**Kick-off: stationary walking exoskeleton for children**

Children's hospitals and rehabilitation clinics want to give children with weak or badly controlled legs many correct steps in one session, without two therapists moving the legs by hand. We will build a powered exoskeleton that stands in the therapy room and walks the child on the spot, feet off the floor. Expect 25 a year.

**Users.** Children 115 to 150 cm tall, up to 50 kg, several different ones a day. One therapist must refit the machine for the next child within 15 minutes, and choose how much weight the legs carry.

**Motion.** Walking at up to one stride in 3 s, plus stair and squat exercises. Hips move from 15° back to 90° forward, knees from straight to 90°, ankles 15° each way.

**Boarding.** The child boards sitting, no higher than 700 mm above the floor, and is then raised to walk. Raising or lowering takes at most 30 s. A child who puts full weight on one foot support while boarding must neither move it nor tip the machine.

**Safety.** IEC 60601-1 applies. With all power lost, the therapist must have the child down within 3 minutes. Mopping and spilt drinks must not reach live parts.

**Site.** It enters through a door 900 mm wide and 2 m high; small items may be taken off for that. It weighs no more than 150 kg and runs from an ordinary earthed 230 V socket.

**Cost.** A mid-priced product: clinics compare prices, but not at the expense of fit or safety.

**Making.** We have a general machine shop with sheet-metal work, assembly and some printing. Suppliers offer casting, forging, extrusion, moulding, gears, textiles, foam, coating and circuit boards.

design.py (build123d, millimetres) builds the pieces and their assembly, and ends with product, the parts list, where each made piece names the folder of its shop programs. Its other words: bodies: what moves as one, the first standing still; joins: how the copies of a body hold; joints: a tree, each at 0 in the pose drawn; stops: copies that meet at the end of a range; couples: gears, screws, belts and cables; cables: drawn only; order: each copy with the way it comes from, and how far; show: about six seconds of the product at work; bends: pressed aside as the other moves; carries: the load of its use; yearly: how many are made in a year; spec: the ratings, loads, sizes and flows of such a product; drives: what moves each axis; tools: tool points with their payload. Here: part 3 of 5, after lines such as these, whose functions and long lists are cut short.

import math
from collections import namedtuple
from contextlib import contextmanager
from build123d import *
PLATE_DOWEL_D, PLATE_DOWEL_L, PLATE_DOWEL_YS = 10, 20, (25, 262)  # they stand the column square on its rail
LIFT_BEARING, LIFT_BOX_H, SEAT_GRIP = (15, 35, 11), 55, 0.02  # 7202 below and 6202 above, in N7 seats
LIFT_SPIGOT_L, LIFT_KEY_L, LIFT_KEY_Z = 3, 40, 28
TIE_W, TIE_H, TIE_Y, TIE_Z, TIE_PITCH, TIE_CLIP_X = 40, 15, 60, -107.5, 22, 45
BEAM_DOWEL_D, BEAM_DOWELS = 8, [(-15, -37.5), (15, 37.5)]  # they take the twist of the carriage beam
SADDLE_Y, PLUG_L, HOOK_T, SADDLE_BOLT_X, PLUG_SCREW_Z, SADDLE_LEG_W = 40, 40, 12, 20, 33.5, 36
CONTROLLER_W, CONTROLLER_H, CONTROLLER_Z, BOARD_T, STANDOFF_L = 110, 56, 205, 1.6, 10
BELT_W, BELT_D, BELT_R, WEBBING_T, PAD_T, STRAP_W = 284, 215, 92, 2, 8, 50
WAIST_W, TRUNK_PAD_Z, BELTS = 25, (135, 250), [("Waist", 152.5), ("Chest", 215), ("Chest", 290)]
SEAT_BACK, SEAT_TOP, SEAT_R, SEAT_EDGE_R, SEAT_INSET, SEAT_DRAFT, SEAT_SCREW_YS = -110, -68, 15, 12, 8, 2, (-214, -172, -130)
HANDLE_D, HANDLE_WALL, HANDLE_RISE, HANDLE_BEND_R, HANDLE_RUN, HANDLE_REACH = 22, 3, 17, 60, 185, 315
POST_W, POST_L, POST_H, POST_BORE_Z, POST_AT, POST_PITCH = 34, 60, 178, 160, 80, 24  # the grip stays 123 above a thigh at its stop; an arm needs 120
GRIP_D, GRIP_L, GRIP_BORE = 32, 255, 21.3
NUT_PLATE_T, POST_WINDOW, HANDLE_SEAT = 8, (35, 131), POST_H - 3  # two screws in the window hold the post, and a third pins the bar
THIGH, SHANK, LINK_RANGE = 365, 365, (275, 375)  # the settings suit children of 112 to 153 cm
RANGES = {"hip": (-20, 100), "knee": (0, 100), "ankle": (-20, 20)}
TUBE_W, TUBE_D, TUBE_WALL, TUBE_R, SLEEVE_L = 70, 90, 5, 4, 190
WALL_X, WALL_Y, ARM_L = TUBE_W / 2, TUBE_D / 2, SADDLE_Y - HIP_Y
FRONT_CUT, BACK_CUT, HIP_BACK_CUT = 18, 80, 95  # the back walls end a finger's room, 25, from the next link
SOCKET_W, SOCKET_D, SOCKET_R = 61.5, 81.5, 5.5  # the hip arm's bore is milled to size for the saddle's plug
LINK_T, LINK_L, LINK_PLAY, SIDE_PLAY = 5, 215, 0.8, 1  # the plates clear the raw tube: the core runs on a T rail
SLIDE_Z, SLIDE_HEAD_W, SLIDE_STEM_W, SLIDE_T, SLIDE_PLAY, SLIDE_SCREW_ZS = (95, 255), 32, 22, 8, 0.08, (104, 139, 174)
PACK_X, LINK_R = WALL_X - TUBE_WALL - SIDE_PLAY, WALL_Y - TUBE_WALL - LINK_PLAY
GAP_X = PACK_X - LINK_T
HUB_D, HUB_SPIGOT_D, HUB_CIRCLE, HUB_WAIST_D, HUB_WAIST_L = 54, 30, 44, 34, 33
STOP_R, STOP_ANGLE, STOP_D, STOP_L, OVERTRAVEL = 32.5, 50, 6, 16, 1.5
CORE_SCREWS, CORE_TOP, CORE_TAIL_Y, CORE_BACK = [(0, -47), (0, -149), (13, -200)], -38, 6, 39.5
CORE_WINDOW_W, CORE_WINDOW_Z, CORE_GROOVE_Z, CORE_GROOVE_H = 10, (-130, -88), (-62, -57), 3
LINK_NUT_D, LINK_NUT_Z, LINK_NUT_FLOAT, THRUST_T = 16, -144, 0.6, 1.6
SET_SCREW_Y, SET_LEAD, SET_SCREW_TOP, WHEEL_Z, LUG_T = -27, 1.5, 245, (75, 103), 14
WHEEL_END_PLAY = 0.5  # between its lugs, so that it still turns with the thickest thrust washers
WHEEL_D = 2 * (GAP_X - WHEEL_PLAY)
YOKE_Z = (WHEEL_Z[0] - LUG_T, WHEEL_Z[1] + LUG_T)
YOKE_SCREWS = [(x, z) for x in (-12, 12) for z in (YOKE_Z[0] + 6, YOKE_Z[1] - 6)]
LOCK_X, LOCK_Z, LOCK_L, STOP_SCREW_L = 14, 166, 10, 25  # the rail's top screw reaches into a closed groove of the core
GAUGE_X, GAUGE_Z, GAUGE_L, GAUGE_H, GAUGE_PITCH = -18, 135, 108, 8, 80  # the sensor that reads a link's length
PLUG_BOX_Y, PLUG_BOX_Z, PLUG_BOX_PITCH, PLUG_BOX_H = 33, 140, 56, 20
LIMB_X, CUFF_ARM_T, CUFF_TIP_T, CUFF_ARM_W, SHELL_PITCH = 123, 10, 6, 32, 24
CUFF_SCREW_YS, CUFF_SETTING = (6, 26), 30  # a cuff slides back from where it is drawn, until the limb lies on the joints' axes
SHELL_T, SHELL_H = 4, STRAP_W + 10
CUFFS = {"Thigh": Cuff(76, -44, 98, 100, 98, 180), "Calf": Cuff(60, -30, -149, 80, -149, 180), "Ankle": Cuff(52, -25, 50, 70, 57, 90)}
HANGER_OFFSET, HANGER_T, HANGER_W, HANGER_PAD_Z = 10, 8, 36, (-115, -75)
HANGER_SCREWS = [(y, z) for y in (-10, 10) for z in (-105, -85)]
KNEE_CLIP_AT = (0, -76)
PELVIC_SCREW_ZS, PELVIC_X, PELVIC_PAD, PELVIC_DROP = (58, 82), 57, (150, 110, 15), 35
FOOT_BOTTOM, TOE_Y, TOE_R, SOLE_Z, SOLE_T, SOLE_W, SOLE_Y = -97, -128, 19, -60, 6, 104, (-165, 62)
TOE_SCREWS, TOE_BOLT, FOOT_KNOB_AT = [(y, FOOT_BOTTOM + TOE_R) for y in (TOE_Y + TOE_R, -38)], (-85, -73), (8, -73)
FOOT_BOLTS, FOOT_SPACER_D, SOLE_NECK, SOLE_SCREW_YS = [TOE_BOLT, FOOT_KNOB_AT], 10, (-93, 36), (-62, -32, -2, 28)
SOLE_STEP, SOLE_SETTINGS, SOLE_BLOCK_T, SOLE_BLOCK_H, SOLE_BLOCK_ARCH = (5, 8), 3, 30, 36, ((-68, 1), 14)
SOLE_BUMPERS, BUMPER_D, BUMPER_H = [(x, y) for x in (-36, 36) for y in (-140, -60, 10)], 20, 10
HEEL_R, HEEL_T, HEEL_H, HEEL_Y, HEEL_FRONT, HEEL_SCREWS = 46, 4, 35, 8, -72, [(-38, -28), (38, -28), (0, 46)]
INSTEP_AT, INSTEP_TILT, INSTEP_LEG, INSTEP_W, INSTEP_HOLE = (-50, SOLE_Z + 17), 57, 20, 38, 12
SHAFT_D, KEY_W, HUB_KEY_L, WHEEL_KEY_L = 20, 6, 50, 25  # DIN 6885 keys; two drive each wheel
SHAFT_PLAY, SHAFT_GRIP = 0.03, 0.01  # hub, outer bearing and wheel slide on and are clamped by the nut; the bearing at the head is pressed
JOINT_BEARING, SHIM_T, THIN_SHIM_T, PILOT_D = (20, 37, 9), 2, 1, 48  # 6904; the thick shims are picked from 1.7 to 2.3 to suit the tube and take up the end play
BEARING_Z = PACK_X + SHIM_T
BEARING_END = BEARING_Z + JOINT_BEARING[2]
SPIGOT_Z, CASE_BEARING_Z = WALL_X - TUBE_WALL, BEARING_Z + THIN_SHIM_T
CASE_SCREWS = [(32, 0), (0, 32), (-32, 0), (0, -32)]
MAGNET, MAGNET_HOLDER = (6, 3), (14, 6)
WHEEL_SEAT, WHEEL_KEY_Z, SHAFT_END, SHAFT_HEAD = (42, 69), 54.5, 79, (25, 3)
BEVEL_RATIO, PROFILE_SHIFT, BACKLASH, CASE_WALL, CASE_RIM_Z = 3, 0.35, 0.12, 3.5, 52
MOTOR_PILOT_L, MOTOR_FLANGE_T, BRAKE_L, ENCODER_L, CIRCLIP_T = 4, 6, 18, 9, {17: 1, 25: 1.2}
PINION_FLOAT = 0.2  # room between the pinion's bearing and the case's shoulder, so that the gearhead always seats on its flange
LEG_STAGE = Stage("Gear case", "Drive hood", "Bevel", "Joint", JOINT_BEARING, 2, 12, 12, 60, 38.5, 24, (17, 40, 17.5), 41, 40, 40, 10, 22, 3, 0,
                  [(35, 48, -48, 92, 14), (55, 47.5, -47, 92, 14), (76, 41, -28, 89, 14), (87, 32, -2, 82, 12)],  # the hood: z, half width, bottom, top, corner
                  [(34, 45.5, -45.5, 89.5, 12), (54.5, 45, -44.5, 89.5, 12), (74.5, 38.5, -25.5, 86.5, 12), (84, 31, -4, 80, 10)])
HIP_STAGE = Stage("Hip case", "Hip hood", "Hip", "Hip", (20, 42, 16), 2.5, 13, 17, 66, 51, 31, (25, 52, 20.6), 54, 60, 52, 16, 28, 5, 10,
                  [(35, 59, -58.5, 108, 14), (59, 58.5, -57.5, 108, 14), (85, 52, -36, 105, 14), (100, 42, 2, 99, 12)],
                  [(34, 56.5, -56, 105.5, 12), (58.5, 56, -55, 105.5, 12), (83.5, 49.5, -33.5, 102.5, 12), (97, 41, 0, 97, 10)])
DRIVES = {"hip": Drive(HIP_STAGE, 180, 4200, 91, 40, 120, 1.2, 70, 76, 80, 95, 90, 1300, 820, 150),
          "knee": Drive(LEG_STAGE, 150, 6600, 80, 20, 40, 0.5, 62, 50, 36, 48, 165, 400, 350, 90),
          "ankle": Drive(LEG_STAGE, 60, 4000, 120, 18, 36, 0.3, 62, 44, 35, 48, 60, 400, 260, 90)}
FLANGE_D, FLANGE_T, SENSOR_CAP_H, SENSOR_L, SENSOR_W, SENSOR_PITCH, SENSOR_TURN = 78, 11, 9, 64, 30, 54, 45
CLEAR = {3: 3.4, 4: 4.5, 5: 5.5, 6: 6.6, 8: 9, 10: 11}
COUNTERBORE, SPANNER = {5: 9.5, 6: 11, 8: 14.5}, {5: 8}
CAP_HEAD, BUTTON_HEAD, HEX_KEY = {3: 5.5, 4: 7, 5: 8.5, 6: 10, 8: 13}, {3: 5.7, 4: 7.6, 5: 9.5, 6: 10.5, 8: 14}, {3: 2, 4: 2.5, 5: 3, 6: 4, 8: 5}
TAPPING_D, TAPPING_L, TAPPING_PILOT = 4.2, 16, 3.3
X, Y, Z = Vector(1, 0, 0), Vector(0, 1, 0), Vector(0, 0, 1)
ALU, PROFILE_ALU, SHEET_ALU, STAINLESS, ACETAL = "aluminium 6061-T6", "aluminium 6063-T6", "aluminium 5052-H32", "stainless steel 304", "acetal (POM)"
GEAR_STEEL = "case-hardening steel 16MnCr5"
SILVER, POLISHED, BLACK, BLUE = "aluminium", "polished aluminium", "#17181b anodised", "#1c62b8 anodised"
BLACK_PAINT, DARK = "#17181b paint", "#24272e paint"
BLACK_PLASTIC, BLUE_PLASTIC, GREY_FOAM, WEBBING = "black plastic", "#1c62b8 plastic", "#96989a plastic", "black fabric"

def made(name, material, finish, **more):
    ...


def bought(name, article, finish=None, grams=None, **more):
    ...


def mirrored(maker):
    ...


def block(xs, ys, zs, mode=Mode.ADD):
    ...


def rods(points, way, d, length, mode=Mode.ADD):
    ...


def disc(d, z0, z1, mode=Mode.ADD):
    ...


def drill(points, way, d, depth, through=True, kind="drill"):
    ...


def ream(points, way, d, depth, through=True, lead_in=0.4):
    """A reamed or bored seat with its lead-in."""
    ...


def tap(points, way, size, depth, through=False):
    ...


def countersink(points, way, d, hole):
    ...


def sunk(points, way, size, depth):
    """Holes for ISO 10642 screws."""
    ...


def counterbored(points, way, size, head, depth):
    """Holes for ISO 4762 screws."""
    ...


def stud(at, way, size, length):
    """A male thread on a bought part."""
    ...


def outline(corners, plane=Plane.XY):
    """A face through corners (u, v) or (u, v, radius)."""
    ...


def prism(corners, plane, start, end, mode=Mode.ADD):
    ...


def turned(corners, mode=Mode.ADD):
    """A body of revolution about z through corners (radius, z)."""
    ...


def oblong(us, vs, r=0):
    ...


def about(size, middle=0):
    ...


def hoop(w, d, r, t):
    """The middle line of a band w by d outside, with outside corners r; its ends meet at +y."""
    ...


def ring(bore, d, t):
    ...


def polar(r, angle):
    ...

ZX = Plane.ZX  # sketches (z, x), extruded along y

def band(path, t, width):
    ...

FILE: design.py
def buckle(length, width, t):  # drawn closed and in one piece
    with BuildPart() as part:
        prism(oblong(about(length), about(width + 6), 3), Plane.XY, 0, t)
        chamfer(part.edges().group_by(Axis.Z)[-1], 1.5)
        for side in (-1, 1):
            bar = about(4, side * (length / 2 - 9.5))
            block(about(3, side * (length / 2 - 5)), about(width - 4), (0, t), Mode.SUBTRACT)
            block(bar, about(width + 6), (-WEBBING_T - 1.5, 0))
            block(bar, about(width), (-WEBBING_T, 0), Mode.SUBTRACT)  # each end of the webbing runs in front of its bar
    return part.part


bought("Chest buckle", "side-release buckle for 50 mm webbing", "dark grey plastic", 28, material=ACETAL)(lambda: buckle(76, STRAP_W, 12))
bought("Waist buckle", "side-release buckle for 25 mm webbing", BLACK_PLASTIC, 9, material=ACETAL)(lambda: buckle(50, WAIST_W, 7))
bought("Cuff buckle", "ladder buckle for 50 mm webbing", BLACK_PLASTIC, 7, material=ACETAL)(lambda: buckle(26, STRAP_W, 5))
bought("Instep buckle", "ladder buckle for 38 mm webbing", BLACK_PLASTIC, 5, material=ACETAL)(lambda: buckle(26, INSTEP_W, 5))


# ======== Hip arms and handles ========
STOP_PIN = polar(STOP_R, 90 + STOP_ANGLE)


def joint_fork(length, back_cut):
    """A length of tube that ends in the two cheeks of a joint."""
    inside = WALL_X - TUBE_WALL
    prism(oblong(about(TUBE_W), about(TUBE_D), TUBE_R), Plane.XY, -WALL_Y, length)
    prism([(-WALL_Y, -WALL_Y, WALL_Y), (WALL_Y, -WALL_Y, WALL_Y), (WALL_Y, length), (-WALL_Y, length)], Plane.YZ, -WALL_X, WALL_X, Mode.INTERSECT)
    block(about(2 * inside), about(TUBE_D - 2 * TUBE_WALL), (-WALL_Y, length), Mode.SUBTRACT)
    prism(oblong((-TUBE_D, FRONT_CUT), about(2 * inside), 5.5), ZX, -WALL_Y, 0, Mode.SUBTRACT)
    prism(oblong((-TUBE_D, back_cut), about(2 * inside), 5.5), ZX, 0, WALL_Y, Mode.SUBTRACT)
    for at, d in (((0, 0), PILOT_D), (STOP_PIN, STOP_D)):
        ream([(WALL_X, *at)], -X, d, TUBE_W)
        countersink([(-WALL_X, *at)], X, d + 0.8, d)
    for side in (-1, 1):
        tap([(side * WALL_X, y, z) for y, z in CASE_SCREWS], X * -side, 5, TUBE_WALL, True)


@made("Hip arm", PROFILE_ALU, BLACK)
def make_hip_arm():
    with BuildPart() as part:
        joint_fork(ARM_L, HIP_BACK_CUT)
        prism(oblong(about(SOCKET_W), about(SOCKET_D), SOCKET_R), Plane.XY, ARM_L - PLUG_L - 1, ARM_L, Mode.SUBTRACT)
        drill([(0, -WALL_Y, z) for z in about(POST_PITCH, POST_AT)], Y, CLEAR[6], TUBE_WALL)
        for side in (-1, 1):
            drill([(side * WALL_X, y, ARM_L - PLUG_L / 2) for y in about(2 * PLUG_SCREW_Z)], X * -side, CLEAR[8], TUBE_WALL)
            tap([(side * WALL_X, 0, z) for z in PELVIC_SCREW_ZS], X * -side, 5, TUBE_WALL, True)
    return part.part


@made("Handle post", ALU, "#1b2f52 anodised")
def make_handle_post():
    with BuildPart() as part:
        prism([(0, -POST_W / 2), (POST_H, -POST_W / 2, 9), (POST_H, POST_W / 2, 9), (0, POST_W / 2)], ZX, *about(POST_L))
        ream([(0, -POST_L / 2, POST_BORE_Z)], Y, HANDLE_D + 0.2, POST_L)
        prism(oblong(about(POST_L - 12), POST_WINDOW, 6), Plane.YZ, *about(POST_W), Mode.SUBTRACT)
        drill([(0, y, 0) for y in about(POST_PITCH)], Z, CLEAR[6], POST_WINDOW[0])
        thread_z = POST_BORE_Z - HANDLE_D / 2
        counterbored([(0, 0, POST_H)], -Z, 6, POST_H - HANDLE_SEAT, POST_H - thread_z)
        tap([(0, 0, thread_z)], -Z, 6, thread_z - POST_WINDOW[1], True)
    return part.part


HANDLE_KNEE = Pos(0, -HANDLE_RUN, HANDLE_BEND_R) * Rot(-HANDLE_RISE, 0, 0) * Pos(0, 0, -HANDLE_BEND_R)  # where the bend ends
HANDLE_TIP = HANDLE_KNEE * Pos(0, -HANDLE_REACH, 0)


@made("Handle bar", STAINLESS, "stainless steel")
def make_handle_bar():
    with BuildPart() as part:
        with BuildLine() as path:
            run = Line((0, 0, 0), (0, -HANDLE_RUN, 0))
            TangentArc(run @ 1, HANDLE_KNEE.position, tangent=-Y)
            Line(HANDLE_KNEE.position, HANDLE_TIP.position)
        with BuildSketch(Plane.XZ):
            Circle(HANDLE_D / 2)
            Circle(HANDLE_D / 2 - HANDLE_WALL, mode=Mode.SUBTRACT)
        sweep(path=path.wire())
        drill([(0, -POST_L / 2, HANDLE_D / 2)], -Z, CLEAR[6], HANDLE_D)
    return part.part


@bought("Grip", "foam rubber grip 22 x 32 x 260, closed end", "black rubber", 60, material="rubber NBR")
def make_grip():
    with BuildPart() as part:
        turned([(0, 0), (GRIP_BORE / 2, 0), (GRIP_BORE / 2, -GRIP_L), (GRIP_D / 2, -GRIP_L, 4), (GRIP_D / 2, 6, 9), (0, 6)])
    return part.part


@bought("Handle plug", "rubber tube plug for 22 x 3 tube", "black rubber", 4, material="rubber EPDM")
def make_handle_plug():
    r = HANDLE_D / 2 - HANDLE_WALL + 0.25
    with BuildPart() as part:
        turned([(0, -8), (r - 1, -8), (r, -6), (r, 0), (HANDLE_D / 2, 0), (HANDLE_D / 2, 3, 2), (0, 3)])
    return part.part


@made("Nut plate", "mild steel S235", "zinc steel")
def make_nut_plate():
    with BuildPart() as part:
        prism(oblong(about(20), about(POST_PITCH + 18), 4), Plane.XY, -NUT_PLATE_T, 0)
        tap([(0, y) for y in about(POST_PITCH)], -Z, 6, NUT_PLATE_T, True)
    return part.part


def pelvic_outline(middle=0):
    return oblong(about(PELVIC_PAD[0], middle), about(PELVIC_PAD[1]), 35)


@made("Pelvic shell left", "PA12", BLACK_PLASTIC)
def make_pelvic_shell_left():
    with BuildPart() as part:
        prism(pelvic_outline(PELVIC_DROP), Plane.YZ, -PELVIC_X - 6, -PELVIC_X)
        prism(oblong((-22, 40), (44, 94), 6), Plane.YZ, -PELVIC_X - 6, -WALL_X)
        counterbored([(-PELVIC_X - 6, 0, z) for z in PELVIC_SCREW_ZS], X, 5, 13, PELVIC_X + 6 - WALL_X)
    return part.part


@made("Pelvic shell right", "PA12", BLACK_PLASTIC)
def make_pelvic_shell_right():
    return mirrored(make_pelvic_shell_left)


@made("Pelvic pad", "rubber CR", "#30383f plastic")
def make_pelvic_pad():
    with BuildPart() as part:
        prism(pelvic_outline(), Plane.YZ, *about(PELVIC_PAD[2]))
    return part.part


# ======== Links ========
HUB_SCREWS = [polar(HUB_CIRCLE / 2, angle) for angle in (90, 210, 330)]  # three from each side


def plate_head(swing, middle):
    """Hub seat, hub screws and the stop pin's slot, in a plate that lies from x = 0 to LINK_T."""
    with BuildSketch(Plane.YZ) as slot:
        SlotArc(Edge.make_circle(STOP_R, start_angle=middle - swing / 2 - OVERTRAVEL, end_angle=middle + swing / 2 + OVERTRAVEL), STOP_D + 0.6)
    extrude(slot.sketch, LINK_T, dir=X, mode=Mode.SUBTRACT)
    ream([(LINK_T, 0, 0)], -X, HUB_SPIGOT_D, LINK_T, lead_in=0.3)
    sunk([(LINK_T, y, z) for y, z in HUB_SCREWS], -X, 5, LINK_T)


def swing_of(joint):
    return RANGES[joint][1] - RANGES[joint][0]


def link_plate(joint):
    with BuildPart() as part:
        prism([(-LINK_R, -LINK_L, 15), (LINK_R, -LINK_L, 15), (LINK_R, LINK_R, LINK_R), (-LINK_R, LINK_R, LINK_R)], Plane.YZ, 0, LINK_T)
        plate_head(swing_of(joint), 90)
        sunk([(LINK_T, u, z) for y, z in CORE_SCREWS for u in {-y, y}], -X, 5, LINK_T)  # for either side of the core
        if joint == "knee":
            tap([(LINK_T, y, z) for y, z in HANGER_SCREWS], -X, 5, LINK_T, True)
            tap([(LINK_T, *KNEE_CLIP_AT)], -X, 4, LINK_T, True)
    return part.part


@made("Thigh plate", ALU, POLISHED)
def make_thigh_plate():
    return link_plate("hip")


@made("Shank plate", ALU, POLISHED)
def make_shank_plate():
    return link_plate("knee")


SLIDE_BACK, CORE_FOOT = WALL_Y - TUBE_WALL, YOKE_Z[1] - LINK_RANGE[0]
SLIDE_FRONT, GAUGE_MAGNET_Z = SLIDE_BACK - 2 * SLIDE_T, GAUGE_Z - sum(LINK_RANGE) / 2
STOP_GROOVE_Z, STOP_GROOVE_W, STOP_GROOVE_Y = (SLIDE_SCREW_ZS[-1] - LINK_RANGE[1] - 3, SLIDE_SCREW_ZS[-1] - LINK_RANGE[0] + 5), 8, WALL_Y - STOP_SCREW_L - 1


def slide_section(play=0):
    half = [(SLIDE_HEAD_W / 2 + play, SLIDE_FRONT - play), (SLIDE_HEAD_W / 2 + play, SLIDE_FRONT + SLIDE_T + play),
            (SLIDE_STEM_W / 2 + play, SLIDE_FRONT + SLIDE_T + play), (SLIDE_STEM_W / 2 + play, SLIDE_BACK)]
    return half + [(-x, y) for x, y in half[::-1]]

@made("Link core", ACETAL, BLUE_PLASTIC)
def make_link_core():
    seat = LINK_NUT_D + 0.1
    with BuildPart() as part:
        prism([(-45, CORE_TOP, 10), (-45, -72, 10), (-37.5, -82, 9), (-37.5, CORE_FOOT, 2), (CORE_TAIL_Y, CORE_FOOT, 8.5), (CORE_TAIL_Y, -LINK_L, 4), (CORE_BACK, -LINK_L, 1),
               (CORE_BACK, CORE_TOP, 8)], Plane.YZ, -GAP_X, GAP_X)
        prism(oblong((-13, 14), (CORE_SCREWS[1][1] + 8, CORE_SCREWS[0][1] - 8), 10), Plane.YZ, -GAP_X, GAP_X, Mode.SUBTRACT)
        prism(oblong(about(seat + 2 * LINK_NUT_FLOAT, SET_SCREW_Y), about(seat, LINK_NUT_Z), seat / 2), Plane.YZ, -GAP_X, GAP_X, Mode.SUBTRACT)
        prism(slide_section(SLIDE_PLAY), Plane.XY, -LINK_L, CORE_TOP, Mode.SUBTRACT)
        prism(oblong(STOP_GROOVE_Z, about(STOP_GROOVE_W), STOP_GROOVE_W / 2), ZX, STOP_GROOVE_Y, SLIDE_FRONT, Mode.SUBTRACT)
        drill([(0, SET_SCREW_Y, CORE_TOP)], -Z, 12, CORE_TOP - CORE_FOOT)
        prism(oblong(CORE_WINDOW_Z, about(CORE_WINDOW_W), CORE_WINDOW_W / 2), ZX, -WALL_Y, SET_SCREW_Y, Mode.SUBTRACT)  # the setting screw is greased through it
        block(about(2 * GAP_X), (-WALL_Y, CORE_GROOVE_H - WALL_Y), CORE_GROOVE_Z, Mode.SUBTRACT)
        drill([(GAUGE_X, CORE_BACK, GAUGE_MAGNET_Z)], -Y, MAGNET[0] - 0.1, MAGNET[1], False, "flat")
        for side in (-1, 1):
            tap([(side * GAP_X, y, z) for y, z in CORE_SCREWS], X * -side, 5, 16.5)
    return part.part


@made("Link nut", "brass C360", "brass")
def make_link_nut():  # a barrel nut that floats in the core, so that the setting screw takes no side load
    with BuildPart() as part:
        disc(LINK_NUT_D, *about(2 * (GAP_X - LINK_NUT_FLOAT)))
        tap([(LINK_NUT_D / 2, 0, 0)], -X, 10, LINK_NUT_D, True)
    return part.part


@made("Slide rail", ALU, BLACK)
def make_slide_rail():  # at the longest setting 95 of it is still in the core
    with BuildPart() as part:
        prism(slide_section(), Plane.XY, *SLIDE_Z)
        tap([(0, SLIDE_BACK, z) for z in SLIDE_SCREW_ZS], -Y, 6, 2 * SLIDE_T, True)
    return part.part


@bought("Length sensor", "magnetic position sensor 5 V 0.1 W, 100 mm", BLACK_PLASTIC, 15)
def make_length_sensor():  # it reads the core's magnet through the sleeve's wall
    with BuildPart() as part:
        prism(oblong(about(GAUGE_L), about(14), 2), Plane.XY, 0, GAUGE_H)
        drill([(x, 0) for x in about(GAUGE_PITCH)], Z, CLEAR[3], GAUGE_H)
    return part.part


HANGER_NOTCH_Z = LINK_RANGE[0] + HANGER_PAD_Z[0] - 1


@made("Sleeve", PROFILE_ALU, BLACK)
def make_sleeve():
    with BuildPart() as part:
        joint_fork(SLEEVE_L, BACK_CUT)
        prism(oblong((WHEEL_Z[0] - 1, WHEEL_Z[1] + 1), about(WHEEL_D + 4), 5.5), ZX, -WALL_Y, 0, Mode.SUBTRACT)
        prism(oblong(about(HANGER_W + 2), (HANGER_NOTCH_Z, SLEEVE_L + 10), 5.5), Plane.YZ, -WALL_X, WALL_X, Mode.SUBTRACT)  # for the calf hanger at short settings
        sunk([(x, -WALL_Y, z) for x, z in YOKE_SCREWS], Y, 4, TUBE_WALL)
        sunk([(0, WALL_Y, z) for z in SLIDE_SCREW_ZS], -Y, 6, TUBE_WALL)
        tap([(LOCK_X, WALL_Y, LOCK_Z)], -Y, 5, TUBE_WALL, True)
        tap([(GAUGE_X, WALL_Y, z) for z in about(GAUGE_PITCH, GAUGE_Z)], -Y, 3, TUBE_WALL, True)
        for side in (-1, 1):
            tap([(side * WALL_X, y, CUFFS[name].arm_z) for y in CUFF_SCREW_YS for name in ("Thigh", "Ankle")], X * -side, 8, TUBE_WALL, True)
            tap([(side * WALL_X, PLUG_BOX_Y, z) for z in about(PLUG_BOX_PITCH, PLUG_BOX_Z)], X * -side, 4, TUBE_WALL, True)
    return part.part


@made("Yoke", ALU, BLACK)
def make_yoke():
    front, web = TUBE_WALL - WALL_Y, SET_SCREW_Y + WHEEL_D / 2 + 1
    with BuildPart() as part:
        block(about(36), (front, web + 6), YOKE_Z)
        block(about(36), (web - 2, web + 6), (YOKE_Z[1] - 8, YOKE_Z[1]), Mode.SUBTRACT)  # clears the fillet of the core's tail
        block(about(36), (front, web), WHEEL_Z, Mode.SUBTRACT)
        ream([(0, SET_SCREW_Y, YOKE_Z[1])], -Z, 8, YOKE_Z[1] - YOKE_Z[0], lead_in=0.3)
        tap([(x, front, z) for x, z in YOKE_SCREWS], Y, 4, 9)
    return part.part


WHEEL_MID, WHEEL_W = sum(WHEEL_Z) / 2, WHEEL_Z[1] - WHEEL_Z[0] - 2 * THRUST_T - WHEEL_END_PLAY


bought("Thrust washer", "NYLON M8")(lambda: ring(8.4, 16, THRUST_T))


@made("Thumbwheel", ALU, BLUE)
def make_thumbwheel():
    with BuildPart() as part:
        disc(WHEEL_D, *about(WHEEL_W))
        chamfer(part.edges().filter_by(GeomType.CIRCLE), 2)
        disc(8, *about(WHEEL_W), Mode.SUBTRACT)
        drill([(WHEEL_D / 2, 0, 0)], -X, 4, WHEEL_D, kind="ream")
    return part.part


SPINDLE_FOOT, SPINDLE_STEP, SPINDLE_TOP, JOURNAL_R = YOKE_Z[0] - WHEEL_MID, YOKE_Z[1] + 0.5 - WHEEL_MID, SET_SCREW_TOP - WHEEL_MID, 7.95 / 2
JOURNAL = [(JOURNAL_R - 0.5, SPINDLE_FOOT), (JOURNAL_R, SPINDLE_FOOT + 0.5), (JOURNAL_R, SPINDLE_STEP)]


@made("Setting screw", STAINLESS, "stainless steel", threads=[{"male": True, "d": 10, "pitch": SET_LEAD, "from": [0, 0, SPINDLE_STEP], "to": [0, 0, SPINDLE_TOP]}])
def make_setting_screw():
    with BuildPart() as part:
        turned([(0, SPINDLE_FOOT), *JOURNAL, (5, SPINDLE_STEP), (5, SPINDLE_TOP - 1), (4, SPINDLE_TOP), (0, SPINDLE_TOP)])
        drill([(4, 0, 0)], -X, 4, 8, kind="ream")
    return part.part


def dowel(d, length):
    with BuildPart() as part:
        disc(d, 0, length)
        chamfer(part.edges().filter_by(GeomType.CIRCLE), d / 10)
    return part.part


PINS = {"Wheel pin": (4, 30), "Stop pin": (STOP_D, STOP_L), "Beam dowel": (BEAM_DOWEL_D, 30), "Column dowel": (PLATE_DOWEL_D, PLATE_DOWEL_L)}
for pin_name, pin_size in PINS.items():  # the raised grooves that grip are left out
    bought(pin_name, "centre-grooved pin DIN 1475 {} x {}".format(*pin_size), "steel", round(pin_size[0] ** 2 * pin_size[1] / 162), material="steel C45")(lambda size=pin_size: dowel(*size))


def star_knob(length):
    with BuildPart() as part:
        turned([(0, 0), (7, 0), (7, 6), (15, 8, 1.5), (15, 17, 3), (0, 17)])
        rods([(*polar(17.5, 60 * k), 5) for k in range(6)], Z, 10, 13, Mode.SUBTRACT)
        stud((0, 0, 0), -Z, 6, length)
    return part.part


def thumb_screw(d, length):
    with BuildPart() as part:
        turned([(0, 0), (d, 0), (d, 1.5 * d, 1), (2 * d, 1.5 * d, 0.5), (2 * d, 2.3 * d, 0.5), (0, 2.3 * d)])
        stud((0, 0, 0), -Z, d, length)
    return part.part


for knob_name, knob_size, mass in (("Lock knob", (5, LOCK_L), 16), ("Seat knob", (6, TIE_W), 33), ("Stowage knob", (4, 20), 9)):
    bought(knob_name, "knurled thumb screw DIN 464 M{}x{}".format(*knob_size), "blackened steel", mass, material="free-cutting steel 11SMnPb30")(lambda size=knob_size: thumb_screw(*size))
bought("Foot knob", "star knob screw M6x75", BLACK_PLASTIC, 25)(lambda: star_knob(75))


@bought("Plug box", "keyed plug box for motor, brake, encoder and sensor leads, 48 V 10 A", BLACK_PLASTIC, 35)
def make_plug_box():
    with BuildPart() as part:
        prism(oblong(about(20), about(PLUG_BOX_PITCH + 14), 4), Plane.XY, 0, PLUG_BOX_H)
        chamfer(part.edges().group_by(Axis.Z)[-1], 1.5)
        drill([(0, y) for y in about(PLUG_BOX_PITCH)], Z, CLEAR[4], PLUG_BOX_H)
    return part.part


@made("Cuff arm", ALU, BLACK)
def make_cuff_arm():  # x inward from the link; turned over for the other side
    corner, tip, slot = WALL_X + CUFF_ARM_T, LIMB_X + 20, (CUFF_SCREW_YS[0] - CUFF_SETTING - CLEAR[5] / 2, CUFF_SCREW_YS[1] + CLEAR[5] / 2)
    seat = LIMB_X - HANGER_OFFSET - 20
    with BuildPart() as part:
        prism([(WALL_X, slot[0] - 6, 1), (corner, slot[0] - 6, 4), (corner, WALL_Y, 8.5), (tip, WALL_Y, 1), (tip, WALL_Y + CUFF_TIP_T, 3), (seat, WALL_Y + CUFF_TIP_T, 9),
               (seat - 12, WALL_Y + CUFF_ARM_T, 9), (WALL_X, WALL_Y + CUFF_ARM_T, 12)], Plane.XY, *about(CUFF_ARM_W))
        prism(oblong(slot, about(CLEAR[5]), CLEAR[5] / 2), Plane.YZ, WALL_X, corner, Mode.SUBTRACT)
        drill([(x - offset, WALL_Y + CUFF_TIP_T, 0) for x in about(SHELL_PITCH, LIMB_X) for offset in (0, HANGER_OFFSET)], -Y, CLEAR[4], CUFF_TIP_T)
    return part.part


@bought("Thread insert", "key-locking thread insert M5 / M8 x 5", "stainless steel", 1, material=STAINLESS)
def make_thread_insert():  # for the cuff screws, which are often slackened
    with BuildPart() as part:
        stud((0, 0, 0), -Z, 8, TUBE_WALL)
        tap([(0, 0, 0)], -Z, 5, TUBE_WALL, True)
    return part.part


bought("Cuff washer", "ISO7089 M5")(lambda: ring(5.3, 10, 1))

HANGER_FACE = WALL_X + HANGER_OFFSET


@made("Calf hanger", ALU, BLACK)
def make_calf_hanger():  # it carries the calf cuff on the upper half of the shank, outside the sleeve
    low, high = about(CUFF_ARM_W, CUFFS["Calf"].arm_z)
    half = [(WALL_Y - TUBE_R, low, 5), (WALL_Y - TUBE_R, high, 5), (HANGER_W / 2, high, 9), (HANGER_W / 2, HANGER_PAD_Z[1], 5)]
    with BuildPart() as part:
        prism(half + [(-y, z, r) for y, z, r in half[::-1]], Plane.YZ, HANGER_FACE - HANGER_T, HANGER_FACE)
        prism(oblong(about(HANGER_W), HANGER_PAD_Z, 5), Plane.YZ, PACK_X, HANGER_FACE)
        counterbored([(HANGER_FACE, y, z) for y, z in HANGER_SCREWS], -X, 5, 5, HANGER_FACE - PACK_X)
        tap([(HANGER_FACE, side * y, CUFFS["Calf"].arm_z) for side in (-1, 1) for y in CUFF_SCREW_YS], -X, 8, HANGER_T, True)
    return part.part


def cuff_path(cuff, under=0, t=WEBBING_T):
    r = cuff.r - under
    return hoop(2 * r, 2 * r, r - 6, t)


def round_outline(r, y=0):
    return oblong(about(2 * r), about(2 * r, y), r - 6)


def cuff_shell(cuff):
    """A crescent between pad and strap; the strap runs through a tunnel in its boss."""
    back, arm, r = WALL_Y - cuff.y, cuff.arm_z - cuff.z, cuff.r - WEBBING_T
    with BuildPart() as part:
        prism(round_outline(r), Plane.XY, *about(SHELL_H))
        prism(oblong(about(SHELL_H), about(1.3 * cuff.r), 10), ZX, 0, back, Mode.INTERSECT)
        prism(oblong(about(SHELL_H), about(SHELL_PITCH + 20), 5), ZX, r - 8, back)
        prism(round_outline(r - SHELL_T / 2, -SHELL_T / 2), Plane.XY, -60, 60, Mode.SUBTRACT)
        extrude(outline(round_outline(r + 4.2)) - outline(round_outline(r)), STRAP_W / 2 + 0.75, both=True, mode=Mode.SUBTRACT)
        drill([(x, back, arm) for x in about(SHELL_PITCH)], -Y, TAPPING_PILOT, 11.5, False)
    return part.part


@made("Thigh shell", "PA12", BLACK_PLASTIC)
def make_thigh_shell():
    return cuff_shell(CUFFS["Thigh"])


@made("Calf shell", "PA12", BLACK_PLASTIC)
def make_calf_shell():
    return cuff_shell(CUFFS["Calf"])


@made("Ankle shell", "PA12", BLACK_PLASTIC)
def make_ankle_shell():
    return cuff_shell(CUFFS["Ankle"])


STRAP_PATHS = {name: cuff_path(cuff) for name, cuff in CUFFS.items()}
PAD_PATHS = {name: cuff_path(cuff, WEBBING_T + SHELL_T / 2, PAD_T) for name, cuff in CUFFS.items()}


@made("Thigh strap", "fabric", WEBBING)
def make_thigh_strap():
    return band(STRAP_PATHS["Thigh"], WEBBING_T, STRAP_W)


@made("Calf strap", "fabric", WEBBING)
def make_calf_strap():
    return band(STRAP_PATHS["Calf"], WEBBING_T, STRAP_W)


@made("Ankle strap", "fabric", WEBBING)
def make_ankle_strap():
    return band(STRAP_PATHS["Ankle"], WEBBING_T, STRAP_W)


@made("Thigh pad", "foam", GREY_FOAM)
def make_thigh_pad():
    return band(PAD_PATHS["Thigh"], PAD_T, CUFFS["Thigh"].pad_h)


@made("Calf pad", "foam", GREY_FOAM)
def make_calf_pad():
    return band(PAD_PATHS["Calf"], PAD_T, CUFFS["Calf"].pad_h)


@made("Ankle pad", "foam", GREY_FOAM)
def make_ankle_pad():
    return band(PAD_PATHS["Ankle"], PAD_T, CUFFS["Ankle"].pad_h)


# ======== Feet ========
TOE = [(TOE_Y, FOOT_BOTTOM + 2 * TOE_R, TOE_R), (TOE_Y, FOOT_BOTTOM, TOE_R)]


@made("Foot cheek left", ALU, POLISHED)
def make_foot_cheek_left():
    with BuildPart() as part:
        prism([*TOE, (LINK_R, FOOT_BOTTOM, 22), (LINK_R, LINK_R, LINK_R), (-LINK_R, LINK_R, LINK_R), (-LINK_R, TOE[0][1], 48)], Plane.YZ, 0, LINK_T)
        plate_head(swing_of("ankle"), 90 + STOP_ANGLE)
        sunk([(LINK_T, y, z) for y, z in TOE_SCREWS], -X, 5, LINK_T)
        drill([(LINK_T, y, z) for y, z in FOOT_BOLTS], -X, CLEAR[6], LINK_T)
    return part.part


@made("Foot cheek right", ALU, POLISHED)
def make_foot_cheek_right():
    return mirrored(make_foot_cheek_left)


@made("Toe block", ACETAL, BLUE_PLASTIC)
def make_toe_block():
    with BuildPart() as part:
        prism([*TOE, (22, FOOT_BOTTOM, 10), (22, TOE[0][1], 10)], Plane.YZ, -GAP_X, GAP_X)
        drill([(GAP_X, y, z) for y, z in FOOT_BOLTS], -X, FOOT_SPACER_D + 0.2, 2 * GAP_X)
        drill([(GAP_X, y, FOOT_BOTTOM + TOE_R) for y in about(44, TOE_SCREWS[1][0])], -X, 25, 2 * GAP_X)  # lightening holes
        for side in (-1, 1):
            tap([(side * GAP_X, y, z) for y, z in TOE_SCREWS], X * -side, 5, 16.5)
    return part.part


# The footplate's bolts clamp steel sleeves, and leave the toe block unloaded.
bought("Foot spacer", "steel spacer sleeve 6.4 x 10 x 48", "blackened steel", 17, material="mild steel S235")(lambda: ring(6.4, FOOT_SPACER_D, 2 * GAP_X))

SOLE_BLOCK_X = PACK_X + SOLE_BLOCK_T / 2


@made("Sole block", ALU, BLACK)
def make_sole_block():
    (front, back), top, (span, bridge) = SOLE_NECK, SOLE_Z - SOLE_T, SOLE_BLOCK_ARCH
    foot = top - SOLE_BLOCK_H
    with BuildPart() as part:
        prism([(front, top, 1), (front + SOLE_STEP[0], foot, 4), (span[0], foot, 4), (span[0], top - bridge, 9), (span[1], top - bridge, 9), (span[1], foot, 4),
               (back - 2 * SOLE_STEP[0], foot, 4), (back, top - bridge, 9), (back, top, 1)], Plane.YZ, *about(SOLE_BLOCK_T))
        tap([(SOLE_BLOCK_T / 2, y + k * SOLE_STEP[0], z - k * SOLE_STEP[1]) for y, z in FOOT_BOLTS for k in range(SOLE_SETTINGS)], -X, 6, SOLE_BLOCK_T, True)
        tap([(0, y, top) for y in SOLE_SCREW_YS], -Z, 5, 11.5)
    return part.part


@made("Footplate left", SHEET_ALU, BLACK_PAINT)
def make_footplate_left():
    (inner, outer), (toe, heel), (front, back), edge = about(SOLE_W, -LIMB_X), SOLE_Y, SOLE_NECK, -WALL_X - 1.5
    with BuildPart() as part:
        prism([(inner, toe, 30), (outer, toe, 24), (outer, front, 12), (edge, front, 3), (edge, back, 3), (outer, back, 8), (outer, heel, 16), (inner, heel, 26)],
              Plane.XY, SOLE_Z - SOLE_T, SOLE_Z)
        sunk([(-SOLE_BLOCK_X, y, SOLE_Z) for y in SOLE_SCREW_YS], -Z, 5, SOLE_T)
        drill([(x - LIMB_X, y, SOLE_Z) for x, y in HEEL_SCREWS], -Z, CLEAR[4], SOLE_T)
    return part.part


@made("Footplate right", SHEET_ALU, BLACK_PAINT)
def make_footplate_right():
    return mirrored(make_footplate_left)


@bought("Sole bumper", "FOOT 20x10")
def make_sole_bumper():
    with BuildPart() as part:
        turned([(0, -BUMPER_H), (0.42 * BUMPER_D, -BUMPER_H), (BUMPER_D / 2, 0), (0, 0)])
    return part.part


@made("Tread", "rubber NBR", "black rubber")
def make_tread():
    with BuildPart() as part:
        prism(oblong(about(SOLE_W - 8), (SOLE_Y[0] + 4, HEEL_FRONT - 3), 26), Plane.XY, 0, 2)
    return part.part


def horseshoe(r, front):
    return [(-r, front), (r, front), (r, HEEL_Y + r, r), (-r, HEEL_Y + r, r)]


INSTEP = Pos(0, *INSTEP_AT) * Rot(90 + INSTEP_TILT, 0, 0)  # between the ends of the instep strap, y along them


@made("Heel cup", "PA12", BLACK_PLASTIC)
def make_heel_cup():
    with BuildPart() as part:
        prism(horseshoe(HEEL_R, HEEL_FRONT), Plane.XY, 0, HEEL_H)
        prism(horseshoe(HEEL_R - HEEL_T, HEEL_FRONT), Plane.XY, 0, HEEL_H, Mode.SUBTRACT)
        fillet(part.edges().filter_by(Axis.X).group_by(Axis.Z)[-1], 12)
        rods(HEEL_SCREWS, Z, 11, 13)
        drill(HEEL_SCREWS, Z, TAPPING_PILOT, 11, False)
        drill([(INSTEP * Pos(HEEL_R, INSTEP_HOLE, 0)).position - Z * SOLE_Z], -X, 6.3, 2 * HEEL_R)
    return part.part


def arch(r, t, foot):
    """The middle line of a band over the instep, r inside."""
    u, top = r + t / 2, INSTEP_LEG + r + t / 2
    return [(-u, foot), (-u, top, r - 6), (u, top, r - 6), (u, foot)]


INSTEP_PAD_T = 6
INSTEP_PATH = [*arch(HEEL_R, WEBBING_T, 0)[:2], (-0.25, INSTEP_LEG + HEEL_R + WEBBING_T / 2)]
INSTEP_PAD_PATH = arch(HEEL_R - INSTEP_PAD_T, INSTEP_PAD_T, 2 * INSTEP_HOLE)


@made("Instep strap", "fabric", WEBBING)
def make_instep_strap():  # from one side of the heel cup to the buckle
    with BuildPart() as part:
        add(band(INSTEP_PATH, WEBBING_T, INSTEP_W))
        drill([(-HEEL_R, INSTEP_HOLE, 0)], -X, 6, WEBBING_T)
    return part.part


@bought("Sleeve nut", "flat-head sleeve nut M4, 6 x 5.5", "blackened steel", 2, material="mild steel S235")
def make_sleeve_nut():
    with BuildPart() as part:
        turned([(0, -1.5), (6, -1.5), (7, 0), (3, 0), (3, 5.5), (0, 5.5)])
        tap([(0, 0, 5.5)], -Z, 4, 7, True)
    return part.part


bought("Strap washer", "wide washer 4.3 x 20 x 1, black", "blackened steel", 2.3, material="mild steel S235")(lambda: ring(4.3, 20, 1))


@made("Instep pad", "foam", GREY_FOAM)
def make_instep_pad():
    return band(INSTEP_PAD_PATH, INSTEP_PAD_T, INSTEP_W + 10)


# ======== Joint module ========
KEYWAY_TOP, KEYWAY_FLOOR = SHAFT_D / 2 + 2.8, SHAFT_D / 2 - 3.5


def keyed_bore(z0, z1):
    disc(SHAFT_D, z0, z1, Mode.SUBTRACT)
    block((0, KEYWAY_TOP), about(KEY_W), (z0, z1), Mode.SUBTRACT)


HUB_END = [(HUB_SPIGOT_D / 2 - 0.52, PACK_X), (HUB_SPIGOT_D / 2 - 0.02, PACK_X - 0.5), (HUB_SPIGOT_D / 2 - 0.02, GAP_X), (HUB_D / 2 - 0.5, GAP_X), (HUB_D / 2, GAP_X - 0.5)]


@made("Hub", "aluminium 7075-T6", SILVER)
def make_hub():
    end = [(SHAFT_D / 2, PACK_X - 0.5), (SHAFT_D / 2 + 0.5, PACK_X), *HUB_END, (HUB_D / 2, HUB_WAIST_L / 2), (HUB_WAIST_D / 2, HUB_WAIST_L / 2)]
    with BuildPart() as part:
        turned(end + [(r, -z) for r, z in end[::-1]])
        keyed_bore(-PACK_X, PACK_X)
        for side in (-1, 1):
            tap([(x, y, side * GAP_X) for x, y in HUB_SCREWS], Z * -side, 5, GAP_X - HUB_WAIST_L / 2, True)
    return part.part


SHAFT_FOOT, SHAFT_R, THREAD_R, RELIEF_R = -BEARING_END - SHAFT_HEAD[1], (SHAFT_D - SHAFT_PLAY) / 2, 8, 6.8
SEAT_R, RELIEF_L, WHEEL_KEY_TURNS = (SHAFT_D + SHAFT_GRIP) / 2, 3, (0, 180)


def raised(stage):
    """How much further out the wheel's hub, keys and nut sit over a wide bearing."""
    return stage.axle_bearing[2] - JOINT_BEARING[2]


def shaft_body(stage):
    top = WHEEL_SEAT[1] + raised(stage) - 0.5
    return [(SHAFT_R - 0.5, top), (SHAFT_R, top - 0.5), (SHAFT_R, -BEARING_Z), (SEAT_R, -BEARING_Z - 0.5), (SEAT_R, -BEARING_END), (SHAFT_HEAD[0] / 2, -BEARING_END)]


def shaft_thread(stage):
    return {"male": True, "d": 2 * THREAD_R, "pitch": 1.5, "from": [0, 0, shaft_body(stage)[0][1] + RELIEF_L], "to": [0, 0, SHAFT_END + raised(stage)]}


def key_outline(length, z=0):
    return oblong(about(KEY_W), about(length, z), KEY_W / 2)


def joint_shaft(stage):
    end, shoulder = SHAFT_END + raised(stage), shaft_body(stage)[0][1]
    with BuildPart() as part:
        turned([(0, end), (THREAD_R - 1, end), (THREAD_R, end - 1), (THREAD_R, shoulder + RELIEF_L), (RELIEF_R, shoulder + RELIEF_L), (RELIEF_R, shoulder),
                *shaft_body(stage), (SHAFT_HEAD[0] / 2, SHAFT_FOOT), (0, SHAFT_FOOT)])
        prism(key_outline(HUB_KEY_L), Plane.YZ, KEYWAY_FLOOR, SHAFT_D / 2, Mode.SUBTRACT)
        for angle in WHEEL_KEY_TURNS:
            prism(key_outline(WHEEL_KEY_L, WHEEL_KEY_Z + raised(stage)), Plane.YZ.rotated((0, 0, angle)), KEYWAY_FLOOR, SHAFT_D / 2, Mode.SUBTRACT)
        drill([(0, 0, SHAFT_FOOT)], Z, *MAGNET_HOLDER, False, "flat")
    return part.part


@made("Joint shaft", "alloy steel 42CrMo4", "steel", threads=[shaft_thread(LEG_STAGE)])
def make_joint_shaft():
    return joint_shaft(LEG_STAGE)


@made("Hip shaft", "alloy steel 42CrMo4", "steel", threads=[shaft_thread(HIP_STAGE)])
def make_hip_shaft():
    return joint_shaft(HIP_STAGE)


def parallel_key(length):
    with BuildPart() as part:
        prism(key_outline(length), Plane.YZ, 0, KEY_W)
    return part.part


for key_name, key_l in {"Hub key": HUB_KEY_L, "Wheel key": WHEEL_KEY_L, "Lift key": LIFT_KEY_L}.items():
    bought(key_name, f"parallel key DIN 6885 A 6x6x{key_l}", "steel", round(0.27 * key_l), material="steel C45")(lambda length=key_l: parallel_key(length))
bought("Shim", "shim ring DIN 988 20x26x2", "steel", 3, material="spring steel")(lambda: ring(SHAFT_D + 0.1, 26, SHIM_T))
bought("Thin shim", "shim ring DIN 988 20x26x1", "steel", 1.7, material="spring steel")(lambda: ring(SHAFT_D + 0.1, 26, THIN_SHIM_T))


@made("Magnet holder", "PA12", BLACK_PLASTIC)
def make_magnet_holder():  # it keeps the shaft's steel from shorting the magnet's field
    with BuildPart() as part:
        disc(MAGNET_HOLDER[0] - 0.2, 0, MAGNET_HOLDER[1])
        chamfer(part.edges().group_by(Axis.Z)[-1], 0.5)
        disc(MAGNET[0] + 0.2, 0, MAGNET[1], Mode.SUBTRACT)
    return part.part


@bought("Magnet", "MAGNET 6x3")
def make_magnet():  # magnetised across its diameter
    with BuildPart() as part:
        disc(MAGNET[0], 0, MAGNET[1])
    return part.part


PIN_SEATS = [(side * STOP_PIN[0], STOP_PIN[1]) for side in (-1, 1)]  # the stop pins reach into case and flange, and clock them


def bearing_spigot():
    r = PILOT_D / 2 - 0.02
    return [(r - 0.4, SPIGOT_Z), (r, SPIGOT_Z + 0.4), (r, WALL_X)]


def motor_face(stage):
    return stage.bearing_y + stage.bearing[2] + MOTOR_PILOT_L


def motor_holes(stage):
    return [(x, y) for x in about(2 * stage.nose - 11) for y in about(2 * stage.nose - 11)]


def hood_screws(stage):
    return [(x, stage.bearing_y - 1) for x in about(2 * stage.nose - 8)]


def boss_d(stage):
    return stage.axle_bearing[1] + 7


def gear_case(stage):
    r, face, top = stage.inside_r + CASE_WALL, motor_face(stage), stage.apex_z + stage.nose
    root, mouth = math.sqrt(stage.inside_r ** 2 - stage.nose ** 2) + 3, WHEEL_SEAT[0] + raised(stage) - 0.5
    with BuildPart() as part:
        with BuildSketch(Plane.XY.offset(WALL_X)) as plan:
            Circle(r)
            Rectangle(2 * stage.nose, face, align=(Align.CENTER, Align.MIN))
            fillet([v for v in plan.vertices() if abs(abs(v.X) - stage.nose) < 0.01 and v.Y < r], 9)
        extrude(amount=CASE_RIM_Z - WALL_X)
        block(about(2 * stage.nose), (root, face), (CASE_RIM_Z, top))
        disc(2 * stage.inside_r, BEARING_END, top, Mode.SUBTRACT)
        disc(boss_d(stage), BEARING_END, mouth)
        disc(PILOT_D - 0.04, SPIGOT_Z, WALL_X)
        disc(stage.axle_bearing[1] - 6, SPIGOT_Z, mouth, Mode.SUBTRACT)
        ream([(0, 0, mouth)], -Z, stage.axle_bearing[1] - SEAT_GRIP, mouth - CASE_BEARING_Z, False, 0.3)
        sunk([(x, y, BEARING_END) for x, y in CASE_SCREWS], -Z, 5, BEARING_END - WALL_X)
        ream([(x, y, WALL_X) for x, y in PIN_SEATS], Z, STOP_D, BEARING_END - WALL_X)
        ream([(0, face, stage.apex_z)], -Y, stage.bearing[1], face - stage.bearing_y + PINION_FLOAT, False)  # H7 seat of the pinion's bearing
        rods([(0, face, stage.apex_z)], -Y, stage.bearing[1] - 6, face - root, Mode.SUBTRACT)
        tap([(x, face, stage.apex_z + z) for x, z in motor_holes(stage)], -Y, 5, 11.5)
        tap([(x, y, top) for x, y in hood_screws(stage)], -Z, 3, 6)
    return part.part


@made("Gear case", ALU, BLACK)
def make_gear_case():
    return gear_case(LEG_STAGE)


@made("Hip case", ALU, BLACK)
def make_hip_case():
    return gear_case(HIP_STAGE)


FLANGE_TOP = WALL_X + FLANGE_T
FLANGE_OUTSIDE = [*bearing_spigot(), (FLANGE_D / 2 - 0.5, WALL_X), (FLANGE_D / 2, WALL_X + 0.5), (FLANGE_D / 2, FLANGE_TOP)]
FLANGE_INSIDE = [(JOINT_BEARING[1] / 2 + 0.4, FLANGE_TOP), (JOINT_BEARING[1] / 2, FLANGE_TOP - 0.4), (JOINT_BEARING[1] / 2, BEARING_Z), (16, BEARING_Z), (16, SPIGOT_Z)]
SENSOR_SCREWS = [polar(r, SENSOR_TURN) for r in about(SENSOR_PITCH)]


@made("Bearing flange", ALU, BLACK)
def make_bearing_flange():
    with BuildPart() as part:
        turned(FLANGE_OUTSIDE + FLANGE_INSIDE)
        counterbored([(x, y, FLANGE_TOP) for x, y in CASE_SCREWS], -Z, 5, 6, FLANGE_T)
        ream([(x, y, FLANGE_TOP) for x, y in PIN_SEATS], -Z, STOP_D, FLANGE_T)
        tap([(x, y, FLANGE_TOP) for x, y in SENSOR_SCREWS], -Z, 3, FLANGE_T, True)
    return part.part


@made("Sensor board", "FR4", "green plastic")
def make_sensor_board():
    with BuildPart() as part:
        block(about(SENSOR_L), about(SENSOR_W), (0, BOARD_T))
        drill([(x, 0) for x in about(SENSOR_PITCH)], Z, 3.2, BOARD_T)
    return part.part


@made("Sensor cap", "PA12", BLACK_PLASTIC)
def make_sensor_cap():
    with BuildPart() as part:
        turned([(FLANGE_D / 2 - 2, 0), (FLANGE_D / 2, 0), (FLANGE_D / 2, SENSOR_CAP_H, 3), (0, SENSOR_CAP_H), (0, SENSOR_CAP_H - 2), (FLANGE_D / 2 - 2, SENSOR_CAP_H - 2, 1)])
        rods([(x, y, BOARD_T) for x, y in SENSOR_SCREWS], Z, 7, SENSOR_CAP_H - BOARD_T - 1)
        drill(SENSOR_SCREWS, Z, CLEAR[3], SENSOR_CAP_H)
        block(about(FLANGE_D), about(5), (0, 5.5), Mode.SUBTRACT)  # cable notches
    return part.part


def hood_section(taper, z, half, bottom, top, corner):
    wide = (half - 1) / math.tan(math.radians(45 - taper / 2)) + 1
    narrow = wide - (top - bottom) * math.tan(math.radians(taper))
    return outline([(-wide, bottom, half - 1), (wide, bottom, half - 1), (narrow, top, corner), (-narrow, top, corner)], Plane.XY.offset(z))


def hood(stage):
    """Its shelf on the case's rim and its bulkhead round the nose, bedded in liquid gasket, keep the gears' grease in."""
    opening, top, rim, wall_y = stage.gear_d / 2 + 0.7, stage.apex_z + stage.nose, CASE_RIM_Z + 0.3, stage.bearing_y + 8
    with BuildPart() as room:
        loft([hood_section(stage.taper, *row) for row in stage.room])
        prism([(-80, rim), (wall_y + 2, rim), (wall_y + 2, top + 1), (wall_y, top + 1), (wall_y, rim + 2), (-80, rim + 2)], Plane.YZ, -80, 80, Mode.SUBTRACT)
    with BuildPart() as part:
        loft([hood_section(stage.taper, *row) for row in stage.outside])
        add(room.part, mode=Mode.SUBTRACT)
        disc(2 * stage.inside_r, rim - 1, rim + 3, Mode.SUBTRACT)
        block(about(2 * stage.nose + 0.6), (stage.inside_r - 9, wall_y + 3), (rim - 1, top), Mode.SUBTRACT)
        prism([(0, -opening), (stage.apex_z + opening, -opening, opening), (stage.apex_z + opening, opening, opening), (0, opening)], ZX, motor_face(stage) + 10, 120, Mode.SUBTRACT)
        drill([(x, y, top) for x, y in hood_screws(stage)], Z, CLEAR[3], stage.outside[-1][0] - top)
    return part.part


@made("Drive hood", "PA12", BLACK_PLASTIC)
def make_drive_hood():
    return hood(LEG_STAGE)


@made("Hip hood", "PA12", BLACK_PLASTIC)
def make_hip_hood():
    return hood(HIP_STAGE)


Gear = namedtuple("Gear", "module teeth shift cone_l face")


def bevel_gear(stage, wheel):
    cone_l = stage.module * stage.teeth / 2 * math.hypot(1, BEVEL_RATIO)
    return Gear(stage.module, stage.teeth * (BEVEL_RATIO if wheel else 1), -PROFILE_SHIFT if wheel else PROFILE_SHIFT, cone_l, stage.face)


def pitch_cone(gear):
    return math.asin(gear.module * gear.teeth / 2 / gear.cone_l)


def on_cone(gear, height, inward=0):
    """Radius and distance from the apex of a point that lies height above a bevel gear's pitch cone."""
    cone, k = pitch_cone(gear), 1 - inward / gear.cone_l
    return k * (gear.cone_l * math.sin(cone) + height * math.cos(cone)), k * (gear.cone_l * math.cos(cone) - height * math.sin(cone))


def tooth_section(gear, z):
    """The 20 degree involute teeth of a straight bevel gear, cut square to its axis at z from the apex."""
    cone, pressure = pitch_cone(gear), math.radians(20)
    pitch_r, shift, edges = gear.cone_l * math.tan(cone), gear.shift * gear.module, []

    def flank(k, side, height):
        roll = math.acos(min(pitch_r * math.cos(pressure) / (pitch_r + height), 1))
        half = (math.pi * gear.module / 2 + 2 * shift * math.tan(pressure) - BACKLASH) / 2 / pitch_r + math.tan(pressure) - pressure - math.tan(roll) + roll
        r, depth = on_cone(gear, height)
        return Vector(*polar(r * z / depth, 360 * k / gear.teeth + side * math.degrees(half) / math.cos(cone)), z)

    heights = (shift - 1.25 * gear.module, shift, shift + 1.05 * gear.module)
    for k in range(gear.teeth):
        rise, fall = [flank(k, -1, h) for h in heights], [flank(k, 1, h) for h in heights[::-1]]
        edges += [Edge.make_three_point_arc(*rise), Edge.make_line(rise[2], fall[0]), Edge.make_three_point_arc(*fall), Edge.make_line(fall[2], flank(k + 1, -1, heights[0]))]
    return Face(Wire(edges))


def bevel_rim(gear, back):
    """The toothed rim of a bevel gear whose apex is the origin."""
    tip = (1 + gear.shift) * gear.module
    root = tip - 2.6 * gear.module
    rim = [on_cone(gear, root, gear.face), on_cone(gear, tip, gear.face), on_cone(gear, tip), on_cone(gear, root)]
    turned([(0, rim[0][1]), *rim, (rim[3][0], back), (0, back)])
    loft([tooth_section(gear, z) for z in (rim[1][1] - 1, back + 1)], ruled=True, mode=Mode.INTERSECT)

def bevel_wheel(stage):
    back = stage.apex_z - WHEEL_SEAT[0]
    dish, front, collar = (stage.apex_z - raised(stage) - z for z in (*WHEEL_SEAT, CASE_BEARING_Z + JOINT_BEARING[2]))
    with BuildPart() as part:
        bevel_rim(bevel_gear(stage, True), back)
        if raised(stage):
            disc(boss_d(stage) + 9, dish - raised(stage), dish)
            disc(boss_d(stage) + 2, dish, back, Mode.SUBTRACT)
        disc(34, front, dish)
        disc(26, dish, collar)
        disc(SHAFT_D, front, collar, Mode.SUBTRACT)
        block(about(2 * KEYWAY_TOP), about(KEY_W), (front, collar), Mode.SUBTRACT)
    return part.part


def keyed_shaft(stage, z0, z1, play=0, mode=Mode.ADD):
    disc(stage.shaft_d + play, z0, z1, mode)
    block((0, stage.shaft_d / 2 + 0.4 * stage.key_w + play), about(stage.key_w + play / 4), (z0, z1), mode)


def bevel_pinion(stage):
    bore, _, width = stage.bearing
    groove, end = stage.bearing_y + width, motor_face(stage) - 0.5
    with BuildPart() as part:
        bevel_rim(bevel_gear(stage, False), stage.bearing_y - 2)
        turned([(0, stage.bearing_y - 2), (bore / 2 + 3, stage.bearing_y - 2), (bore / 2 + 3, stage.bearing_y), ((bore + SHAFT_GRIP) / 2, stage.bearing_y), ((bore + SHAFT_GRIP) / 2, groove),
                (bore / 2 - 0.5, groove), (bore / 2 - 0.5, groove + CIRCLIP_T[bore]), (bore / 2, groove + CIRCLIP_T[bore]), (bore / 2, end - 0.4), (bore / 2 - 0.4, end), (0, end)])
        keyed_shaft(stage, end - stage.shaft_l, end, 0.1, Mode.SUBTRACT)
        countersink([(0, 0, end)], -Z, stage.shaft_d + 1.1, stage.shaft_d + 0.1)
    return part.part


def circlip(d):  # without its lugs
    with BuildPart() as part:
        rods([(-0.7, 0)], Z, d + 2.6, CIRCLIP_T[d])
        disc(d - 1, 0, CIRCLIP_T[d], Mode.SUBTRACT)
        block((0, d), about(2), (0, CIRCLIP_T[d]), Mode.SUBTRACT)
    return part.part


for gears, wheel_grams, pinion_grams in ((LEG_STAGE, 300, 70), (HIP_STAGE, 630, 150)):
    cut, journal_d = f"straight bevel gear module {gears.module}", gears.bearing[0]
    bought(f"{gears.gear} wheel", f"{cut}, {gears.teeth * BEVEL_RATIO} teeth, case-hardened, 20 mm bore with two keyways", "steel", wheel_grams,
           material=GEAR_STEEL)(lambda stage=gears: bevel_wheel(stage))
    bought(f"{gears.gear} pinion", f"{cut}, {gears.teeth} teeth, case-hardened, {journal_d} mm shank with {gears.shaft_d} mm keyed bore", "steel", pinion_grams,
           material=GEAR_STEEL)(lambda stage=gears: bevel_pinion(stage))
    bought(f"Circlip {journal_d}", f"circlip DIN 471 {journal_d}", "blackened steel", 1, material="spring steel", flexible=True)(lambda d=journal_d: circlip(d))


def gearhead(drive):
    stage = drive.stage
    r, pilot, reach = stage.gear_d / 2, stage.bearing[1] / 2 - 0.02, -MOTOR_PILOT_L  # the teeth's thrust holds the pinion's bearing on the pilot's face
    with BuildPart() as part:
        prism(oblong(about(2 * stage.nose - 1), about(2 * stage.nose - 1), 4), Plane.XY, 0, MOTOR_FLANGE_T)
        turned([(0, 0), (pilot - 3, 0), (pilot - 3, reach), (pilot, reach), (pilot, 0), (r, 0), (r, drive.gear_l, 0.6), (0, drive.gear_l)])
        disc(stage.shaft_d + 2.1, 0, 18, Mode.SUBTRACT)
        drill(motor_holes(stage), Z, CLEAR[5], MOTOR_FLANGE_T)
    return part.part


def gearhead_output(stage):  # its key is drawn in one piece with it
    with BuildPart() as part:
        disc(stage.shaft_d + 2, 0, 17.9)
        keyed_shaft(stage, -stage.shaft_l, 0)
    return part.part


def can(d, length):
    with BuildPart() as part:
        disc(d, 0, length)
        chamfer(part.edges().filter_by(GeomType.CIRCLE), 0.6)
    return part.part


def brake(stage):  # its lever, lifted, latches the brake off, so that the joint can be bent by hand
    r, tip = stage.motor_d / 2, BRAKE_L + ENCODER_L
    with BuildPart() as part:
        add(can(2 * r - 1, BRAKE_L))
        prism([(r - 2, 2), (r + 4, 2, 3), (r + 4, tip, 2), (r + 1.5, tip), (r + 1.5, 9), (r - 2, 9)], Plane.XZ, -4, 4)
    return part.part


for axis_name, drive in DRIVES.items():
    article = (f"brushless gear motor 48 V {drive.watts} W {drive.rpm} rpm, {drive.stage.gear_d} mm three-stage planetary {drive.ratio}:1 for {drive.gear_rated} N m running and "
               f"{drive.gear_static} N m standing, with encoder, spring-applied brake of {drive.brake} N m with hand release")
    bought(f"{axis_name.title()} gearhead", article, BLACK_PAINT, drive.gear_grams)(lambda drive=drive: gearhead(drive))
    bought(f"{axis_name.title()} output", article, "steel", 35)(lambda drive=drive: gearhead_output(drive.stage))
    bought(f"{axis_name.title()} motor", article, BLACK_PAINT, drive.grams)(lambda drive=drive: can(drive.stage.motor_d, drive.motor_l))
    bought(f"{axis_name.title()} encoder", article, BLACK_PLASTIC, 15)(lambda drive=drive: can(drive.stage.motor_d - 4, ENCODER_L))
    bought(f"{axis_name.title()} brake", article, BLACK_PAINT, drive.brake_grams)(lambda drive=drive: brake(drive.stage))


# ======== Screws and nuts ========
# Shaft nuts, set screws and all screws in the metal of carriage and legs are set in medium thread locker; it is not among the joins
SCREW_KINDS = {"Cap": "ISO4762 M", "Button": "ISO7380 M", "Countersunk": "ISO10642 M", "Grub": "ISO4026 M", "Hexagon": "ISO4017 M", "Tapping": "TAPPING "}


def screw(kind, d, length):
    r, tip = d / 2, 0.8 * d if kind == "Tapping" else 0.12 * d
    head = {"Cap": lambda: [(r, 0), (CAP_HEAD[d] / 2, 0), (CAP_HEAD[d] / 2, d)],
            "Button": lambda: [(r, 0), (BUTTON_HEAD[d] / 2, 0), (BUTTON_HEAD[d] / 2, 0.15 * d), (0.42 * d, 0.55 * d)],
            "Countersunk": lambda: [(r, -0.62 * d), (1.12 * d, 0)],
            "Grub": lambda: [(r, 0)],
            "Hexagon": lambda: [(r, 0)],
            "Tapping": lambda: [(r, 0), (4, 0), (4, 2), (2.6, 3.5)]}[kind]()
    with BuildPart() as part:
        turned([(0, -length), (0.4 if kind == "Tapping" else r - tip, -length), (r, tip - length), *head, (0, head[-1][1])])
        with BuildSketch(Plane.XY.offset(head[-1][1])):
            RegularPolygon(d / 4 if kind in ("Grub", "Tapping") else (SPANNER if kind == "Hexagon" else HEX_KEY)[d] / 2, 6, major_radius=False)
        if kind == "Hexagon":
            extrude(amount=0.7 * d)
        else:
            extrude(amount=-0.4 * d, mode=Mode.SUBTRACT)
    return part.part


def hex_nut(d, flats, height):
    with BuildPart() as part:
        with BuildSketch():
            RegularPolygon(flats / 2, 6, major_radius=False)
            Circle(d / 2, mode=Mode.SUBTRACT)
        extrude(amount=height)
    return part.part


bought("Shaft nut", "ISO4035 M16x1.5")(lambda: hex_nut(16, 24, 8))
bought("Foot nut", "ISO4035 M10")(lambda: hex_nut(10, 16, 5))
bought("Earth nut", "ISO4032 M4")(lambda: hex_nut(4, 7, 3.2))


# ======== Where each copy stands, in the order of assembly ========
PLACES, BODIES = {}, {"base": []}
JOINS, JOINTS, STOPS, COUPLES, BENDS, AXES, CABLES, TOOLS = [], [], [], [], [], [], [], []
BENCH = [[]]  # the order of assembly, then the groups that are being built aside


def turn(frame, way):
    return (frame * Pos(way)).position - frame.position
